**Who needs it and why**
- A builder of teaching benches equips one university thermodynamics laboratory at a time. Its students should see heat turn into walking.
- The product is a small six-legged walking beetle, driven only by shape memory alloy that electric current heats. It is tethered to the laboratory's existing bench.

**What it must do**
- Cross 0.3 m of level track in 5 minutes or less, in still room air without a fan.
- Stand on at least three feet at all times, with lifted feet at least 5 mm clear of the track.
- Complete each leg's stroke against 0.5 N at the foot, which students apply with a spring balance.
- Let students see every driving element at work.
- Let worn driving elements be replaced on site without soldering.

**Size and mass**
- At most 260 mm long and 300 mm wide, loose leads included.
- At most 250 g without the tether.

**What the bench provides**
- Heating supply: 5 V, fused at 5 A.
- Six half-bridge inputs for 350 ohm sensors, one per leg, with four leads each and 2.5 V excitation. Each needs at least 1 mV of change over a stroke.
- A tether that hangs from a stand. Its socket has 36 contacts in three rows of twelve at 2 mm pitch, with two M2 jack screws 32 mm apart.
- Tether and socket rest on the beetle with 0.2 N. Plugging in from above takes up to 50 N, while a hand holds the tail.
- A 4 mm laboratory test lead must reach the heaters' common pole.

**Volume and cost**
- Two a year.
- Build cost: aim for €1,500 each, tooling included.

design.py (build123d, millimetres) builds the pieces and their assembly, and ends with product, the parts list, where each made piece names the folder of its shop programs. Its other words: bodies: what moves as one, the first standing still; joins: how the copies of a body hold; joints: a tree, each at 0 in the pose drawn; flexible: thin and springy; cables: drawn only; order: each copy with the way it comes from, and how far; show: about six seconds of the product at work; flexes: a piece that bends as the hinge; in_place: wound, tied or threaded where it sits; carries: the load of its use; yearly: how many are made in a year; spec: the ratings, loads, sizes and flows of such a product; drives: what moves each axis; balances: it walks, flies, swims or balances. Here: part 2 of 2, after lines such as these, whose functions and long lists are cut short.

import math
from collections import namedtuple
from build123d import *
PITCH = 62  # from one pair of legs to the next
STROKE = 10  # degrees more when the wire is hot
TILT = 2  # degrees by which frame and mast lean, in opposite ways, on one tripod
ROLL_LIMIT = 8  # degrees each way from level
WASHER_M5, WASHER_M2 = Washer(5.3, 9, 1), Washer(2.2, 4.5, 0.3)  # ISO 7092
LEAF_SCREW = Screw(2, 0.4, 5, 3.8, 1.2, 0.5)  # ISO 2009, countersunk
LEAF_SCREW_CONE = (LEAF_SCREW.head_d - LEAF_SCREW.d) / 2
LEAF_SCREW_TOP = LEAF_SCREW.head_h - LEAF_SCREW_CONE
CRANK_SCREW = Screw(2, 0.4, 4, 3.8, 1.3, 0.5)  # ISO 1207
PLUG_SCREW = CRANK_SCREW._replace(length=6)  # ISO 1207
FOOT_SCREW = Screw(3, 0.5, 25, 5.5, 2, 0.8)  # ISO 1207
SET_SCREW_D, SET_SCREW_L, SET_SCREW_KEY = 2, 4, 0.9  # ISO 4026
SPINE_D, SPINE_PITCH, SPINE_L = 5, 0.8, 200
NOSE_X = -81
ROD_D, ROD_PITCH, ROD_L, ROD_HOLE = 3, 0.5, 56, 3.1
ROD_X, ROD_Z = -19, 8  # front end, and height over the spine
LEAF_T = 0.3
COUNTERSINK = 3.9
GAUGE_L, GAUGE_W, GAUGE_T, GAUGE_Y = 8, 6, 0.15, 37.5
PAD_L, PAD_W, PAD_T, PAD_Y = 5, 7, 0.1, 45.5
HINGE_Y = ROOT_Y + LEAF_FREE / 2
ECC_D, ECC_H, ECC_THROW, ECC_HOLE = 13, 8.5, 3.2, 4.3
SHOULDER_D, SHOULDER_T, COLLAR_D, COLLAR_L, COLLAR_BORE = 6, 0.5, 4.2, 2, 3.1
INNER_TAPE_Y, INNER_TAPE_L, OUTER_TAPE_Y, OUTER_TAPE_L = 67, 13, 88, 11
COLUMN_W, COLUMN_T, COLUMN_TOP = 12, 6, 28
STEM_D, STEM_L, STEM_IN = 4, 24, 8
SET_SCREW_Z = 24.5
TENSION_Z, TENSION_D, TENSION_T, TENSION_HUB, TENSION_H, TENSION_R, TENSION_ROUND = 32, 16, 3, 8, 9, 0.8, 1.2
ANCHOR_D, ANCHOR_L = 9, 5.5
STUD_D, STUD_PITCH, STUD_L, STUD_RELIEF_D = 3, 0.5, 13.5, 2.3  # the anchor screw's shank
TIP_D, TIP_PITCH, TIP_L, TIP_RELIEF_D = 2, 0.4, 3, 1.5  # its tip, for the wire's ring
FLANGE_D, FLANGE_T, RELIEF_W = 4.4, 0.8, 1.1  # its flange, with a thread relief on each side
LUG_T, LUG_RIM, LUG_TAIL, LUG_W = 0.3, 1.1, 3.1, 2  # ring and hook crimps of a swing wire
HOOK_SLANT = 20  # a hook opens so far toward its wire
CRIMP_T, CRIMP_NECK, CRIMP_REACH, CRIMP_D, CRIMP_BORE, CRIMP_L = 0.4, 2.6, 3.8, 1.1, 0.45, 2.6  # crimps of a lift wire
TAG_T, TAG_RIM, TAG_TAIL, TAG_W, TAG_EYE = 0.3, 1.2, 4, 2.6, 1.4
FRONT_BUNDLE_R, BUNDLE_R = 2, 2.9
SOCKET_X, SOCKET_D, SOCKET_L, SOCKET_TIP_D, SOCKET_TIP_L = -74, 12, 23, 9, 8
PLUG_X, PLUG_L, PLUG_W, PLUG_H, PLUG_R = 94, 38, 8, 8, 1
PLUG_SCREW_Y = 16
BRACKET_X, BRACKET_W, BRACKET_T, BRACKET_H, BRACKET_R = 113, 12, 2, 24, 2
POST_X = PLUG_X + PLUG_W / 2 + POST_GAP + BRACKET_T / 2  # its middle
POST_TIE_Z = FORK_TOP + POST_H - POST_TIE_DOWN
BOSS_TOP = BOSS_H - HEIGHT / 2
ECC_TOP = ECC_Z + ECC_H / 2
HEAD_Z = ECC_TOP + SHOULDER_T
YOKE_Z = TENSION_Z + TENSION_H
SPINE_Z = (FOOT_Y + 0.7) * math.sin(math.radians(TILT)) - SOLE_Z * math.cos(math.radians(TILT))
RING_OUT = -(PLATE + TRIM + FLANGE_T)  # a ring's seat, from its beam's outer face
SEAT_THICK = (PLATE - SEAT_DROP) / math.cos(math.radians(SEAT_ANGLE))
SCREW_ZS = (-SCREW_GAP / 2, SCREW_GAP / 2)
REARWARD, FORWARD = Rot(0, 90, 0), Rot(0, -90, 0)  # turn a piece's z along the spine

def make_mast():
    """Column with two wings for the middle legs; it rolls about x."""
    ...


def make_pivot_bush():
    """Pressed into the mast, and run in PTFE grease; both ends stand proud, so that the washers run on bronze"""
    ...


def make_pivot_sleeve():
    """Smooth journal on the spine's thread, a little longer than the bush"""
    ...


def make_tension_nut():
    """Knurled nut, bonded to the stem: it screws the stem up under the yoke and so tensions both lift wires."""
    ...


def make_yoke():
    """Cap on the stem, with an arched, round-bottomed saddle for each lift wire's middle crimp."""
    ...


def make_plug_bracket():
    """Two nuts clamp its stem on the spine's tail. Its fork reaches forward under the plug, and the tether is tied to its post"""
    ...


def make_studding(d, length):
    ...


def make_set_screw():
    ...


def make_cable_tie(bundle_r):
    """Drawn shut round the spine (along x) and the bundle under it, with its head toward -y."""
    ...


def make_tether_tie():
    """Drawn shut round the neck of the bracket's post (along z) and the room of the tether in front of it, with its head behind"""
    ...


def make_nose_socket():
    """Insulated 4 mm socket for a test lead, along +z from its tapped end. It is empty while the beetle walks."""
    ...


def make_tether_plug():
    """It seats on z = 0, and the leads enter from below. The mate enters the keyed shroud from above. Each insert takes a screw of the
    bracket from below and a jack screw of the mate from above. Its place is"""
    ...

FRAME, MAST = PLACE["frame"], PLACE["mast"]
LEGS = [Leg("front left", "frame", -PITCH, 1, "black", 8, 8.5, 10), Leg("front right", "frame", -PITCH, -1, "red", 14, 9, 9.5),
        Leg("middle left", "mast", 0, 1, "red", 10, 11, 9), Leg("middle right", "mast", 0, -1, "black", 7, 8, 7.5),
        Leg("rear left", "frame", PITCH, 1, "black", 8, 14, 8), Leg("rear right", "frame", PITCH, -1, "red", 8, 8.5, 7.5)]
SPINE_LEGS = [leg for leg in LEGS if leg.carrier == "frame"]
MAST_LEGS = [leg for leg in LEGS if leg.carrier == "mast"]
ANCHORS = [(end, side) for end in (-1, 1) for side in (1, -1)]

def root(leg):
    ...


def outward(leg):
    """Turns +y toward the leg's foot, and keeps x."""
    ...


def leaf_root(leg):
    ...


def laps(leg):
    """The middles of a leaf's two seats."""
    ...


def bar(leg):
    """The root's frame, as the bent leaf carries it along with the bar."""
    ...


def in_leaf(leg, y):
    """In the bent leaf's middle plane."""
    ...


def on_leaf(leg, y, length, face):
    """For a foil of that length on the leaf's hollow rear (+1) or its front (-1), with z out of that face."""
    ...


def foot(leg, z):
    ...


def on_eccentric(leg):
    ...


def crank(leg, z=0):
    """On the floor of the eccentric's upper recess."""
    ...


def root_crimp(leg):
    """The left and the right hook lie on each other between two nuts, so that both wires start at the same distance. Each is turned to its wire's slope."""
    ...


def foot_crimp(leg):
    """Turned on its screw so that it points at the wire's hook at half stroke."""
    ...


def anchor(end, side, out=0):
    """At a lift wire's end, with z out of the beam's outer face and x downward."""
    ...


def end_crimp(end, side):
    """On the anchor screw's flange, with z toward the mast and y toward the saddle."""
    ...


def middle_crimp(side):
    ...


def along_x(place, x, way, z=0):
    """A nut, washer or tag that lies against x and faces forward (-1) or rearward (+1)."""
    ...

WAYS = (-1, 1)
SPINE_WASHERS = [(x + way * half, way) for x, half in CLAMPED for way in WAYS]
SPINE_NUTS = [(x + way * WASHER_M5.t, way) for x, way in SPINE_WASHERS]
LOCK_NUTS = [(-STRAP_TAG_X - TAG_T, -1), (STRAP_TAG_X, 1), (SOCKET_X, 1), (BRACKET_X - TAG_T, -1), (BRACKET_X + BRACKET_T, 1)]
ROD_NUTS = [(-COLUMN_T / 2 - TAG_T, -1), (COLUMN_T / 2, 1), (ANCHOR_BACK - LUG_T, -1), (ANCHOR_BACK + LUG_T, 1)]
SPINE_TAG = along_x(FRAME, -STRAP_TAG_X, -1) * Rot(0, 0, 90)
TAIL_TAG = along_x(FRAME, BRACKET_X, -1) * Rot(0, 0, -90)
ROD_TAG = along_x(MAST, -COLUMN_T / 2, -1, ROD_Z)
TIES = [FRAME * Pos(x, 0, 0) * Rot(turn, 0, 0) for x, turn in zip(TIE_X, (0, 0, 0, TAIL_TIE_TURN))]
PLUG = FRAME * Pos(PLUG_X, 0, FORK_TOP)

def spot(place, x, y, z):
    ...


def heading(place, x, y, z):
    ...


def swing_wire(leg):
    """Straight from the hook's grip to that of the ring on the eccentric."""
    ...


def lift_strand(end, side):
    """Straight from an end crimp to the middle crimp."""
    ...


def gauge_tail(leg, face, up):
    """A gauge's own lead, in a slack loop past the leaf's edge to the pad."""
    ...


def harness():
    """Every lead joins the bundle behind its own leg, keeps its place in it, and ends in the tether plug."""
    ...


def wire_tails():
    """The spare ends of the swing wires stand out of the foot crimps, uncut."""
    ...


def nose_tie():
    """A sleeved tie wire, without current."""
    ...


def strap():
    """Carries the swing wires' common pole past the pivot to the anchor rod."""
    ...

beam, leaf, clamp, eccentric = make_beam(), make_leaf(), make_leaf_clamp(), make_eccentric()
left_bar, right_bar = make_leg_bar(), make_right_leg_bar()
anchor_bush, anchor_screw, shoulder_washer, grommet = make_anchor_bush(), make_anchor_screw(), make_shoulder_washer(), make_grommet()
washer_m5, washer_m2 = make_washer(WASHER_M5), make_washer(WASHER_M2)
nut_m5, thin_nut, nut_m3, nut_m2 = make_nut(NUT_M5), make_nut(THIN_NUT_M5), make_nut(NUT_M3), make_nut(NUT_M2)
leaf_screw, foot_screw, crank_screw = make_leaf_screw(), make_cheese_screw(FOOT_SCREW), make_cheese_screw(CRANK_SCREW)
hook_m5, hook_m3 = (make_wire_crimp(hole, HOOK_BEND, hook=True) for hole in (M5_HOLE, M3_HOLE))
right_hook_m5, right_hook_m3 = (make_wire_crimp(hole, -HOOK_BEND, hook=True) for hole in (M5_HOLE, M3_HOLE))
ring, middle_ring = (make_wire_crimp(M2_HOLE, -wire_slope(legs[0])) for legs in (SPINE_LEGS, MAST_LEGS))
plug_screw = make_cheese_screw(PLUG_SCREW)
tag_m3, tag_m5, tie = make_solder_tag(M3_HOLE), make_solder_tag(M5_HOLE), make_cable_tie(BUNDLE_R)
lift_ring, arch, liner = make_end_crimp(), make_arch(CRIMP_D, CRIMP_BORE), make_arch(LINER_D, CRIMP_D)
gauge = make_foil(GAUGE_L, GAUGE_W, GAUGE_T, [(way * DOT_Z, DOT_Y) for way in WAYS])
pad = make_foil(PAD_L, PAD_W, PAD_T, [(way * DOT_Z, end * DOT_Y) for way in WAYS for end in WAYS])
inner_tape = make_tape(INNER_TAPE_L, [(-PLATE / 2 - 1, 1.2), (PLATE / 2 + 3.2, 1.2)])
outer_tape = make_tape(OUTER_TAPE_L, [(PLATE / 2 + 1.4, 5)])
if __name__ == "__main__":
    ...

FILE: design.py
    head_x = (COUNTERSINK - LEAF_SCREW.head_d) / 2 - SEAT_THICK
    assembly = Compound(children=[
        along_x(FRAME, NOSE_X, -1) * make_studding(SPINE_D, SPINE_L),  # Spine-1
        *[FRAME * Pos(end * PITCH, 0, 0) * beam for end in WAYS],  # Cross beam
        *[along_x(FRAME, x, way) * washer_m5 for x, way in SPINE_WASHERS],  # Spine washer
        *[along_x(FRAME, x, way) * nut_m5 for x, way in SPINE_NUTS],  # Spine nut
        *[along_x(FRAME, x, way) * thin_nut for x, way in LOCK_NUTS],  # Lock nut
        FRAME * REARWARD * make_pivot_sleeve(),  # Pivot sleeve-1
        *[at * tag_m5 for at in (SPINE_TAG, TAIL_TAG)],  # Spine tag
        along_x(FRAME, SOCKET_X, -1) * make_nose_socket(),  # Nose socket-1
        *[anchor(*at) * anchor_bush for at in ANCHORS],  # Anchor bush
        *[anchor(*at, RING_OUT) * anchor_screw for at in ANCHORS],  # Anchor screw
        *[anchor(*at, ANCHOR_L) * tag_m3 for at in ANCHORS],  # Solder tag
        *[anchor(*at, ANCHOR_L + TAG_T) * nut_m3 for at in ANCHORS],  # Anchor nut
        *[end_crimp(*at) * lift_ring for at in ANCHORS],  # Lift wire end crimp
        *[end_crimp(*at) * Pos(0, 0, CRIMP_T) * washer_m2 for at in ANCHORS],  # Crimp washer
        *[end_crimp(*at) * Pos(0, 0, CRIMP_T + WASHER_M2.t) * nut_m2 for at in ANCHORS],  # Crimp nut
        TIES[0] * make_cable_tie(FRONT_BUNDLE_R),  # Front cable tie-1
        *[at * tie for at in TIES[1:]],  # Cable tie
        FRAME * Pos(BRACKET_X, 0, 0) * make_plug_bracket(),  # Plug bracket-1
        PLUG * make_tether_plug(),  # Tether plug-1
        *[PLUG * Pos(0, side * PLUG_SCREW_Y, -BRACKET_T) * Rot(180, 0, 0) * plug_screw for side in (1, -1)],  # Plug screw
        FRAME * Pos(POST_X, 0, POST_TIE_Z) * make_tether_tie(),  # Tether tie-1
        MAST * make_mast(),  # Mast-1
        MAST * REARWARD * make_pivot_bush(),  # Pivot bush-1
        along_x(MAST, ROD_X, -1, ROD_Z) * make_studding(ROD_D, ROD_L),  # Anchor rod-1
        *[along_x(MAST, x, way, ROD_Z) * nut_m3 for x, way in ROD_NUTS],  # Rod nut
        ROD_TAG * tag_m3,  # Solder tag-5
        MAST * Pos(0, 0, COLUMN_TOP - STEM_IN + STEM_L) * make_studding(STEM_D, STEM_L),  # Stem-1
        MAST * Pos(0, -STEM_D / 2 - SET_SCREW_L, SET_SCREW_Z) * Rot(90, 0, 0) * make_set_screw(),  # Set screw-1
        MAST * Pos(0, 0, TENSION_Z) * make_tension_nut(),  # Tension nut-1
        MAST * Pos(0, 0, YOKE_Z) * make_yoke(),  # Yoke-1
        *[middle_crimp(side) * arch for side in (1, -1)],  # Lift wire middle crimp
        *[middle_crimp(side) * liner for side in (1, -1)],  # Saddle liner
        *[leaf_root(leg) * leaf for leg in LEGS],  # Leaf
        *[lap * Pos(LEAF_T, 0, 0) * FORWARD * clamp for leg in LEGS for lap in laps(leg)],  # Leaf clamp
        *[lap * Pos(head_x, 0, z) * FORWARD * leaf_screw for leg in LEGS for lap in laps(leg) for z in SCREW_ZS],  # Leaf screw
        *[on_leaf(leg, GAUGE_Y, GAUGE_L, face) * gauge for leg in LEGS for face in WAYS],  # Strain gauge
        *[on_leaf(leg, PAD_Y, PAD_L, face) * pad for leg in LEGS for face in WAYS],  # Solder pad
        *[bar(leg) * left_bar for leg in LEGS if leg.side > 0],  # Leg bar
        *[bar(leg) * Rot(0, 0, 180) * right_bar for leg in LEGS if leg.side < 0],  # Right leg bar
        *[bar(leg) * outward(leg) * Pos(0, INNER_TAPE_Y + INNER_TAPE_L / 2, 0) * inner_tape for leg in LEGS],  # Inner tape
        *[bar(leg) * outward(leg) * Pos(0, OUTER_TAPE_Y + OUTER_TAPE_L / 2, 0) * outer_tape for leg in LEGS],  # Outer tape
        *[on_eccentric(leg) * eccentric for leg in LEGS],  # Eccentric
        *[on_eccentric(leg) * Pos(0, ECC_D / 2, 0) * Rot(-90, 0, 0) * grommet for leg in LEGS],  # Grommet
        *[at * shoulder_washer for leg in LEGS for at in (foot(leg, BOSS_TOP + SHOULDER_T) * Rot(180, 0, 0), foot(leg, ECC_TOP))],  # Shoulder washer
        *[foot(leg, HEAD_Z) * foot_screw for leg in LEGS],  # Foot screw
        *[foot_crimp(leg) * ring for leg in SPINE_LEGS],  # Swing wire foot crimp
        *[foot_crimp(leg) * middle_ring for leg in MAST_LEGS],  # Swing wire middle foot crimp
        *[crank(leg, LUG_T) * crank_screw for leg in LEGS],  # Crank screw
        *[root_crimp(leg) * hook_m5 for leg in SPINE_LEGS if leg.side > 0],  # Swing wire spine crimp
        *[root_crimp(leg) * right_hook_m5 for leg in SPINE_LEGS if leg.side < 0],  # Swing wire right spine crimp
        *[root_crimp(leg) * hook_m3 for leg in MAST_LEGS if leg.side > 0],  # Swing wire rod crimp
        *[root_crimp(leg) * right_hook_m3 for leg in MAST_LEGS if leg.side < 0],  # Swing wire right rod crimp
    ])


# ---------------------------------------------------------------- product
def copies(name, *numbers):
    return [f"{name}-{n}" for n in numbers]


def made(folder, material, finish):
    return {"folder": folder, "material": material, "finish": finish}


def bought(name, material, finish, grams, **more):
    return {"bought": name, "material": material, "finish": finish, "grams": grams, **more}


def thread(male, d, pitch, z0, z1, y=0):
    return [{"male": male, "d": d, "pitch": pitch, "from": [0, y, z0], "to": [0, y, z1]}]


def put(names, way, travel=20):
    return {"put": names, "from": list(way), "travel": travel}


def onto_spine(names, end):
    return put(names, heading(FRAME, end, 0, 0), SPINE_L)


def root_crimp_of(n):
    leg = LEGS[n - 1]
    name = "Swing wire" if leg.side > 0 else "Swing wire right"
    return f"{name} rod crimp-1" if leg in MAST_LEGS else f"{name} spine crimp-{SPINE_LEGS.index(leg) // 2 + 1}"


def foot_crimp_of(n):
    leg = LEGS[n - 1]
    return f"Swing wire middle foot crimp-{MAST_LEGS.index(leg) + 1}" if leg in MAST_LEGS else f"Swing wire foot crimp-{SPINE_LEGS.index(leg) + 1}"


def bar_of(n):
    return f"{'Leg bar' if LEGS[n - 1].side > 0 else 'Right leg bar'}-{(n + 1) // 2}"


def leaf_copies(n):
    """What stays with the beam or mast, of leg n."""
    return [f"Leaf-{n}", f"Leaf clamp-{2 * n - 1}", *copies("Leaf screw", 4 * n - 3, 4 * n - 2),
            *copies("Strain gauge", 2 * n - 1, 2 * n), *copies("Solder pad", 2 * n - 1, 2 * n), root_crimp_of(n)]


def leg_copies(n):
    return [bar_of(n), f"Leaf clamp-{2 * n}", *copies("Leaf screw", 4 * n - 1, 4 * n), f"Inner tape-{n}", f"Outer tape-{n}",
            f"Eccentric-{n}", f"Grommet-{n}", *copies("Shoulder washer", 2 * n - 1, 2 * n), f"Foot screw-{n}",
            foot_crimp_of(n), f"Crank screw-{n}"]


def leg_steps(n, leg):
    """The gauged leaf and the bar are built aside, and then screwed to the beam or mast. The clamps' spigots fix the foot's height.
    The loose eccentric gets its lead soldered in first, with the grommet slid back, so that no heat reaches its washers or the memory wire."""
    (ahead, behind), (bar_ahead, bar_behind) = ([heading(lap, way, 0, 0) for way in WAYS] for lap in laps(leg))
    up = heading(bar(leg), 0, 0, 1)
    return [{"group": leg.name, "steps": [
        {"put": [f"Leaf-{n}"]},
        put([f"Strain gauge-{2 * n - 1}", f"Solder pad-{2 * n - 1}"], (-1, 0, 0)), put([f"Strain gauge-{2 * n}", f"Solder pad-{2 * n}"], (1, 0, 0)),
        put([f"Leaf clamp-{2 * n}"], bar_behind), put([bar_of(n)], bar_ahead), put(copies("Leaf screw", 4 * n - 1, 4 * n), bar_ahead),
        put([f"Leaf clamp-{2 * n - 1}"], behind)]},
        put([f"@{leg.name}"], behind, 12), put(copies("Leaf screw", 4 * n - 3, 4 * n - 2), ahead, 10),
        put([f"Shoulder washer-{2 * n - 1}"], up), put([f"Eccentric-{n}"], up), put([f"Shoulder washer-{2 * n}"], up),
        put([f"Foot screw-{n}"], up, 30), put([f"Grommet-{n}"], heading(on_eccentric(leg), 0, 1, 0)),
        {"put": [f"Inner tape-{n}", f"Outer tape-{n}"], "in_place": "wound"}]


def wire_steps(n, leg):
    up, unhook = heading(root(leg), 0, 0, 1), heading(root_crimp(leg) * Rot(0, 0, -HOOK_SLANT), 1, 0, 0)
    return [put([root_crimp_of(n)], unhook, 10), put([foot_crimp_of(n)], up), put([f"Crank screw-{n}"], up)]


def pair_steps(x):
    return [step for n, leg in NUMBERED if leg.x == x for step in leg_steps(n, leg)]


def beam_steps(n, end):
    """A beam gets its legs and anchors before it goes on the spine, while a driver reaches every screw."""
    anchors = [put(copies(name, 2 * n - 1, 2 * n), (way * end, 0, 0))
               for name, way in (("Anchor bush", 1), ("Anchor screw", -1), ("Solder tag", 1), ("Anchor nut", 1))]
    return {"group": f"beam {n}", "steps": [{"put": [f"Cross beam-{n}"]}, *pair_steps(end * PITCH), *anchors]}


def gait(down):
    """Rock onto the tripod with leads of that colour, then pull it rearward while the other cools and returns."""
    return [{"move": {"roll": 0 if down == "black" else -4 * TILT}, "seconds": 0.6},
            {"move": {f"{leg.name} swing": STROKE * (leg.lead == down) for leg in LEGS}, "seconds": 1}]


NUMBERED = list(enumerate(LEGS, 1))
ALL_TIES = ["Front cable tie-1", *copies("Cable tie", 1, 2, 3)]
MAST_UP = heading(MAST, 0, 0, 1)
SWING_UNIT = "NiTi memory wire actuator 0.2 x 110, 90 C, crimped to order with a ring and a hook, bell-mouthed, 5.6 N, 2.1 V 0.66 A"
LIFT_UNIT = "NiTi memory wire actuator 0.38 x 135, 90 C, crimped to order with two rings and a middle sleeve, 19.7 N, 2.4 V 2.25 A"
STUDDING = "threaded rod DIN 976 M{}x{}, class 8.8, rolled thread, black"
ALUMINIUM, BRASS = "aluminium 6061-T6", "brass C360"

product = {
    "name": "Shape memory alloy walking beetle",
    "yearly": 2,
    "balances": True,
    "pieces": {
        "Cross beam": made("cross_beam", ALUMINIUM, "aluminium"),
        "Mast": made("mast", ALUMINIUM, "aluminium"),
        "Leg bar": made("leg_bar", ALUMINIUM, "aluminium"),
        "Right leg bar": made("right_leg_bar", ALUMINIUM, "aluminium"),
        "Leaf clamp": made("leaf_clamp", ALUMINIUM, "aluminium"),
        "Leaf": {**made("leaf", "stainless spring steel 301", "grey steel"), "flexible": True},
        "Eccentric": made("eccentric", BRASS, "brass"),
        "Pivot bush": made("pivot_bush", "phosphor bronze", "bronze"),
        "Pivot sleeve": made("pivot_sleeve", "stainless steel 303", "stainless steel"),
        "Tension nut": made("tension_nut", BRASS, "brass"),
        "Yoke": made("yoke", BRASS, "brass"),
        "Anchor bush": made("anchor_bush", "phenolic laminate", "#5c4218 plastic"),
        "Anchor screw": {**made("anchor_screw", BRASS, "brass"),
                         "threads": thread(True, STUD_D, STUD_PITCH, FLANGE_T + RELIEF_W, FLANGE_T + STUD_L)
                         + thread(True, TIP_D, TIP_PITCH, -RELIEF_W, -TIP_L)},
        "Plug bracket": made("plug_bracket", "aluminium 5052-H32", "aluminium"),
        "Spine": bought(STUDDING.format(SPINE_D, SPINE_L), "bolt steel 23MnB4", "blackened steel", 24.8,
                        threads=thread(True, SPINE_D, SPINE_PITCH, 0, -SPINE_L)),
        "Anchor rod": bought(STUDDING.format(ROD_D, ROD_L), "bolt steel 23MnB4", "blackened steel", 2.5,
                             threads=thread(True, ROD_D, ROD_PITCH, 0, -ROD_L)),
        "Stem": {"bought": f"ROD M{STEM_D}x{STEM_L}", "finish": "blackened steel"},
        "Spine nut": {"bought": "ISO4032 M5"},
        "Lock nut": {"bought": "ISO4035 M5"},
        "Rod nut": {"bought": "ISO4032 M3"},
        "Anchor nut": {"bought": "ISO4032 M3", "material": "brass", "finish": "brass"},
        "Crimp nut": {"bought": "ISO4032 M2"},
        "Spine washer": bought("small washer ISO 7092 M5", "steel", "zinc steel", 0.33),
        "Crimp washer": bought("small washer ISO 7092 M2", "steel", "zinc steel", 0.03),
        "Set screw": {"bought": "ISO4026 M2x4"},
        "Leaf screw": bought("slotted countersunk screw ISO 2009 M2x5", "steel", "zinc steel", 0.13,
                             threads=thread(True, LEAF_SCREW.d, LEAF_SCREW.pitch, -LEAF_SCREW_CONE, LEAF_SCREW_TOP - LEAF_SCREW.length)),
        "Crank screw": bought("slotted cheese head screw ISO 1207 M2x4", "steel", "zinc steel", 0.18,
                              threads=thread(True, CRANK_SCREW.d, CRANK_SCREW.pitch, 0, -CRANK_SCREW.length)),
        "Plug screw": bought("slotted cheese head screw ISO 1207 M2x6", "steel", "zinc steel", 0.22,
                             threads=thread(True, PLUG_SCREW.d, PLUG_SCREW.pitch, 0, -PLUG_SCREW.length)),
        "Foot screw": bought("slotted cheese head screw ISO 1207 M3x25", "steel", "zinc steel", 1.4,
                             threads=thread(True, FOOT_SCREW.d, FOOT_SCREW.pitch, 0, -FOOT_SCREW.length)),
        "Shoulder washer": bought("insulating shoulder washer M3, flange 6 x 0.5, collar 4.2 x 2, PPS", "PPS-GF40", "black plastic", 0.04),
        "Grommet": bought("silicone grommet sleeve 1.2 x 2.8 x 2", "silicone", "black rubber", 0.01),
        "Solder tag": bought("solder tag M3, short", "brass", "tinned", 0.06),
        "Spine tag": bought("solder tag M5, short", "brass", "tinned", 0.09),
        "Swing wire foot crimp": bought(SWING_UNIT, "brass", "tinned", 0.05),
        "Swing wire middle foot crimp": bought(SWING_UNIT, "brass", "tinned", 0.05),
        "Swing wire spine crimp": bought(SWING_UNIT, "brass", "tinned", 0.06),
        "Swing wire right spine crimp": bought(SWING_UNIT, "brass", "tinned", 0.06),
        "Swing wire rod crimp": bought(SWING_UNIT, "brass", "tinned", 0.05),
        "Swing wire right rod crimp": bought(SWING_UNIT, "brass", "tinned", 0.05),
        "Lift wire end crimp": bought(LIFT_UNIT, "brass", "tinned", 0.07),
        "Lift wire middle crimp": bought(LIFT_UNIT, "copper", "tinned", 0.06),
        "Saddle liner": bought("polyimide insulating tape, 260 C, wound on 0.5 thick", "polyimide", "#9a6a1e plastic", 0.03, flexible=True),
        "Strain gauge": bought("foil strain gauge 350 ohm, 3 mm grid", "polyimide", "#857a5c plastic", 0.02),
        "Solder pad": bought("bondable solder pad for strain gauges, 2 poles, on polyimide foil", "polyimide", "tinned", 0.04),
        "Inner tape": bought("PVC insulating tape, cut 13 wide", "PVC", "black plastic", 0.18, flexible=True),
        "Outer tape": bought("PVC insulating tape, cut 11 wide", "PVC", "black plastic", 0.14, flexible=True),
        "Front cable tie": bought("cable tie 2.5 x 100, nylon, 80 N", "pa66", "natural white nylon", 0.14, flexible=True),
        "Cable tie": bought("cable tie 2.5 x 160, nylon, 80 N", "pa66", "natural white nylon", 0.16, flexible=True),
        "Tether tie": bought("cable tie 2.5 x 100, nylon, 80 N", "pa66", "natural white nylon", 0.14, flexible=True),
        "Nose socket": bought("insulated 4 mm socket with M5 thread, 32 A", "PA6", "#d23a10 plastic", 6,
                              threads=thread(False, SPINE_D, SPINE_PITCH, 0, SOCKET_X - NOSE_X + 2)),
        "Tether plug": bought("keyed crimp plug 3 x 12, 2 mm pitch, shrouded, tapped M2 at both ends, 3 A a contact", "PA6", "black plastic", 5,
                              threads=[tap for side in WAYS for tap in thread(False, PLUG_SCREW.d, PLUG_SCREW.pitch, 0, PLUG_H, side * PLUG_SCREW_Y)]),
    },
    "bodies": {
        "frame": [],
        "mast": ["Mast-1", "Pivot bush-1", "Anchor rod-1", *copies("Rod nut", 1, 2, 3, 4), "Solder tag-5", "Stem-1", "Set screw-1",
                 "Tension nut-1", "Yoke-1", *copies("Lift wire middle crimp", 1, 2), *copies("Saddle liner", 1, 2), *leaf_copies(3), *leaf_copies(4)],
        **{leg.name: leg_copies(n) for n, leg in NUMBERED},
    },
    "joins": [
        ["Pivot bush-1", "Mast-1", "press"],
        ["Tension nut-1", "Stem-1", "glue"],  # thread locker
        ["Yoke-1", "Tension nut-1", "rests"],  # it is captive on the stem's tip, under the lift wires that pull it down
        *[[f"Saddle liner-{n}", f"Lift wire middle crimp-{n}", "glue"] for n in (1, 2)],  # self-adhesive
        *[[f"Saddle liner-{n}", "Yoke-1", "glue"] for n in (1, 2)],  # a bead of silicone keeps a slack wire in its saddle
        *[[f"Anchor bush-{n}", f"Cross beam-{(n + 1) // 2}", "glue"] for n in range(1, 5)],
        *[[f"{name}-{n}", f"Leaf-{(n + 1) // 2}", "glue"] for name in ("Strain gauge", "Solder pad") for n in range(1, 13)],
        *[[f"{name}-{n}", bar_of(n), "glue"] for name in ("Inner tape", "Outer tape") for n, _ in NUMBERED],  # self-adhesive
        *[[f"Grommet-{n}", f"Eccentric-{n}", "press"] for n, _ in NUMBERED],
        *[[name, "Spine-1", "tie"] for name in ALL_TIES],
        ["Tether tie-1", "Plug bracket-1", "tie"],
    ],
    "joints": [
        {"name": "roll", "type": "hinge", "on": "frame", "moves": "mast", "at": [0, 0, SPINE_Z], "axis": [1, 0, 0],
         "range": [-ROLL_LIMIT - 2 * TILT, ROLL_LIMIT - 2 * TILT]},
        # A leaf bends over its whole free length
        *[{"name": f"{leg.name} swing", "type": "hinge", "on": leg.carrier, "moves": leg.name, "flexes": f"Leaf-{n}",
           "at": spot(in_leaf(leg, HINGE_Y), 0, 0, 0), "axis": heading(root(leg), 0, 0, -leg.side), "range": [0, STROKE]}
          for n, leg in NUMBERED],
    ],
    # Roll: on a tripod, two strands of 19.7 N on arms of 8.5 mm, less two cold ones of 7.9 N on 9.1 mm, give 0.19 N m. Rocking takes
    #   0.148 N m with the leads and the tether's share, and the greased pivot 0.012, so the hot wire bears 17.9 N or 158 MPa of its 172.
    #   It works 1.9% in the gait, 3.8% over the range. Both wires then bend the spine's thread root with 124 MPa: an amplitude of 62 at most,
    #   where the thread endures 64 even under a nut.
    # Swing: 5.6 N on an arm that grows from 23 to 27 mm gives 0.13 to 0.15 N m. The leaf with its foils pulls the cold wire with 2.2 N
    #   (71 MPa) and takes 3.2 N at full stroke, which leaves 0.9 N at the foot. With 0.4 N there, the wire bears 136 MPa and works 4%.
    #   Over a stroke it turns 3.5 degrees at most from its hook's barrel and 2.1 from its ring's. A bell mouth opens 3.8 degrees, so the
    #   wire never meets its rim, and its bending strain stays under 0.34%.
    # A wire only pulls, and the speeds are those of heating: the way back takes 3 s (swing) or 9 s (lift) of cooling
    "drives": [
        {"joint": "roll", "by": ["Lift wire end crimp-1", "Lift wire middle crimp-1"], "rated": 0.19, "peak": 0.19, "speed": 16, "brake": False},
        *[{"joint": f"{leg.name} swing", "by": [root_crimp_of(n), foot_crimp_of(n)], "rated": 0.13, "peak": 0.13,
           "speed": 10, "brake": False} for n, leg in NUMBERED],
    ],

    # The computer, bridge amplifiers, current regulators, fuse and stop switch stand on the bench. Their tether is a loose braid of 35 silicone
    #   leads with 0.05 mm strands, without a jacket (61 g/m, 200 N mm2). It hangs from a stand 0.6 m over the middle of a 0.3 m track, with
    #   60 mm of slack, to the bracket's post, where it is tied. Two jack screws draw its socket into the plug and hold it there.
    #   They never lift the tail. The bracket yields at 75 N on the plug.
    # Heater rail: 5 V, 4.3 A at most, through the bench's 5 A fuse and stop switch. A watchdog opens it if the computer stalls for 0.5 s.
    # Six swing wires, one tripod at a time, 0.66 A each to pull and 0.45 A to hold: tether plug, common lead, spine (strap and anchor
    #   rod for the middle pair), hook, wire, ring, insulated eccentric, heater lead, tether plug, regulator.
    # Two lift wires, clear of the frame: tether plug, red lead, tag, front anchor screw, ring, wire, and back the same way from the rear anchor.
    #   They share one regulator through a changeover relay. A timer in it ends the 2.25 A pulse after 2 s at most (110 C), and 1.05 A
    #   then holds the stance (105 C). The wire's resistance falls as it shortens: it is the roll's sensor, and is zeroed on six feet.
    #   The relay changes over only after 9 s without current, and once that resistance is the cold one, so the wires never pull together.
    # Gauge rail: 2.5 V, 25 mA, apart from the heaters. Twelve gauges, a half bridge on each leaf: yellow tails to the pad,
    #   a red and a yellow lead to the tether plug and the amplifier.
    "cables": [
        *[swing_wire(leg) for leg in LEGS],
        *[lift_strand(*at) for at in ANCHORS],
        *[gauge_tail(leg, face, up) for leg in LEGS for face in WAYS for up in WAYS],
        *harness(), strap(), *wire_tails(), *nose_tie(),
    ],
    "order": [
        {"put": ["Spine-1"]},
        onto_spine(["Pivot sleeve-1"], -1),
        {"group": "stem", "steps": [{"put": ["Stem-1"]}, put(["Tension nut-1"], MAST_UP)]},
        {"group": "mast", "steps": [
            {"put": ["Mast-1"]}, put(["Pivot bush-1"], (1, 0, 0)), put(["@stem"], MAST_UP),
            put(["Anchor rod-1"], (1, 0, 0), 40), put(["Solder tag-5"], (-1, 0, 0)), put(["Rod nut-1"], (-1, 0, 0)),
            *[put([name], (1, 0, 0), 40) for name in copies("Rod nut", 2, 3, 4)], *pair_steps(0)]},
        onto_spine(["@mast"], -1),
        beam_steps(1, -1), beam_steps(2, 1),
        # The beams are set 59 mm from the mast by gauge blocks, and clocked by all six feet standing on a surface plate. Their nuts take
        # 4 N m with thread locker, and then hold 2.5 N m, or 20 N on one foot. The pivot is greased, and its nuts take 2 N m.
        *[onto_spine([name], -1) for name in (
            "Spine washer-1", "Spine nut-1", "Spine tag-1", "Lock nut-1", "Spine nut-8", "Spine washer-8", "Spine washer-7", "Spine nut-7",
            "Spine nut-4", "Spine washer-4", "@beam 1", "Spine washer-3", "Spine nut-3", "Lock nut-3", "Nose socket-1")],
        *[onto_spine([name], 1) for name in (
            "Spine washer-2", "Spine nut-2", "Lock nut-2", "Spine nut-5", "Spine washer-5", "@beam 2", "Spine washer-6", "Spine nut-6",
            "Spine nut-9", "Spine washer-9", "Spine washer-10", "Spine nut-10", "Lock nut-4", "Spine tag-2", "Plug bracket-1", "Lock nut-5")],
        # Each swing wire is hooked on, and its nuts are run up by hand. With the crank screw eased, the eccentric is turned until the leg
        # stands 4 degrees rearward, and clamped with 0.3 N m. The wire is then warmed to half stroke, where its pull lines up hook and
        # ring, and the hook's nuts and the crank screw are tightened.
        *[step for n, leg in NUMBERED for step in wire_steps(n, leg)],
        put(["Yoke-1"], MAST_UP),
        *[{"group": f"lift wire {n}", "steps": [{"put": [f"Lift wire middle crimp-{n}"]}, {"put": [f"Saddle liner-{n}"], "in_place": "wound"}]}
          for n in (1, 2)],
        *[put([f"@lift wire {n}"], MAST_UP) for n in (1, 2)],
        # The lift wires come crimped. Their rings go on with the stem run down; it is then raised and locked. Each wire is heated in turn,
        # and its anchor screws are set until the mast rolls 8 degrees from level; then the anchor nuts and crimp nuts are tightened.
        *[put(copies(name, 2 * n - 1, 2 * n), (-end, 0, 0), 5)
          for n, end in enumerate(WAYS, 1) for name in ("Lift wire end crimp", "Crimp washer", "Crimp nut")],
        put(["Set screw-1"], heading(MAST, 0, -1, 0)),
        # The wired plug slides into the open fork. The post's tie is drawn shut once the bench's tether is plugged in and screwed down.
        put(["Tether plug-1"], heading(FRAME, -1, 0, 0), 12), put(copies("Plug screw", 1, 2), heading(FRAME, 0, 0, -1), 10),
        {"put": [*ALL_TIES, "Tether tie-1"], "in_place": "tied"},
    ],
    "show": [*gait("black")[1:], *gait("red"), *gait("black"), *gait("red"), *gait("black")[:1],
             {"move": {f"{leg.name} swing": 0 for leg in LEGS}, "seconds": 0.6}],
    "carries": [{"on": ["Plug bracket-1"], "newtons": 0.2}],  # the tether and its socket
    "spec": {"grams": 190, "volts": 5},
}
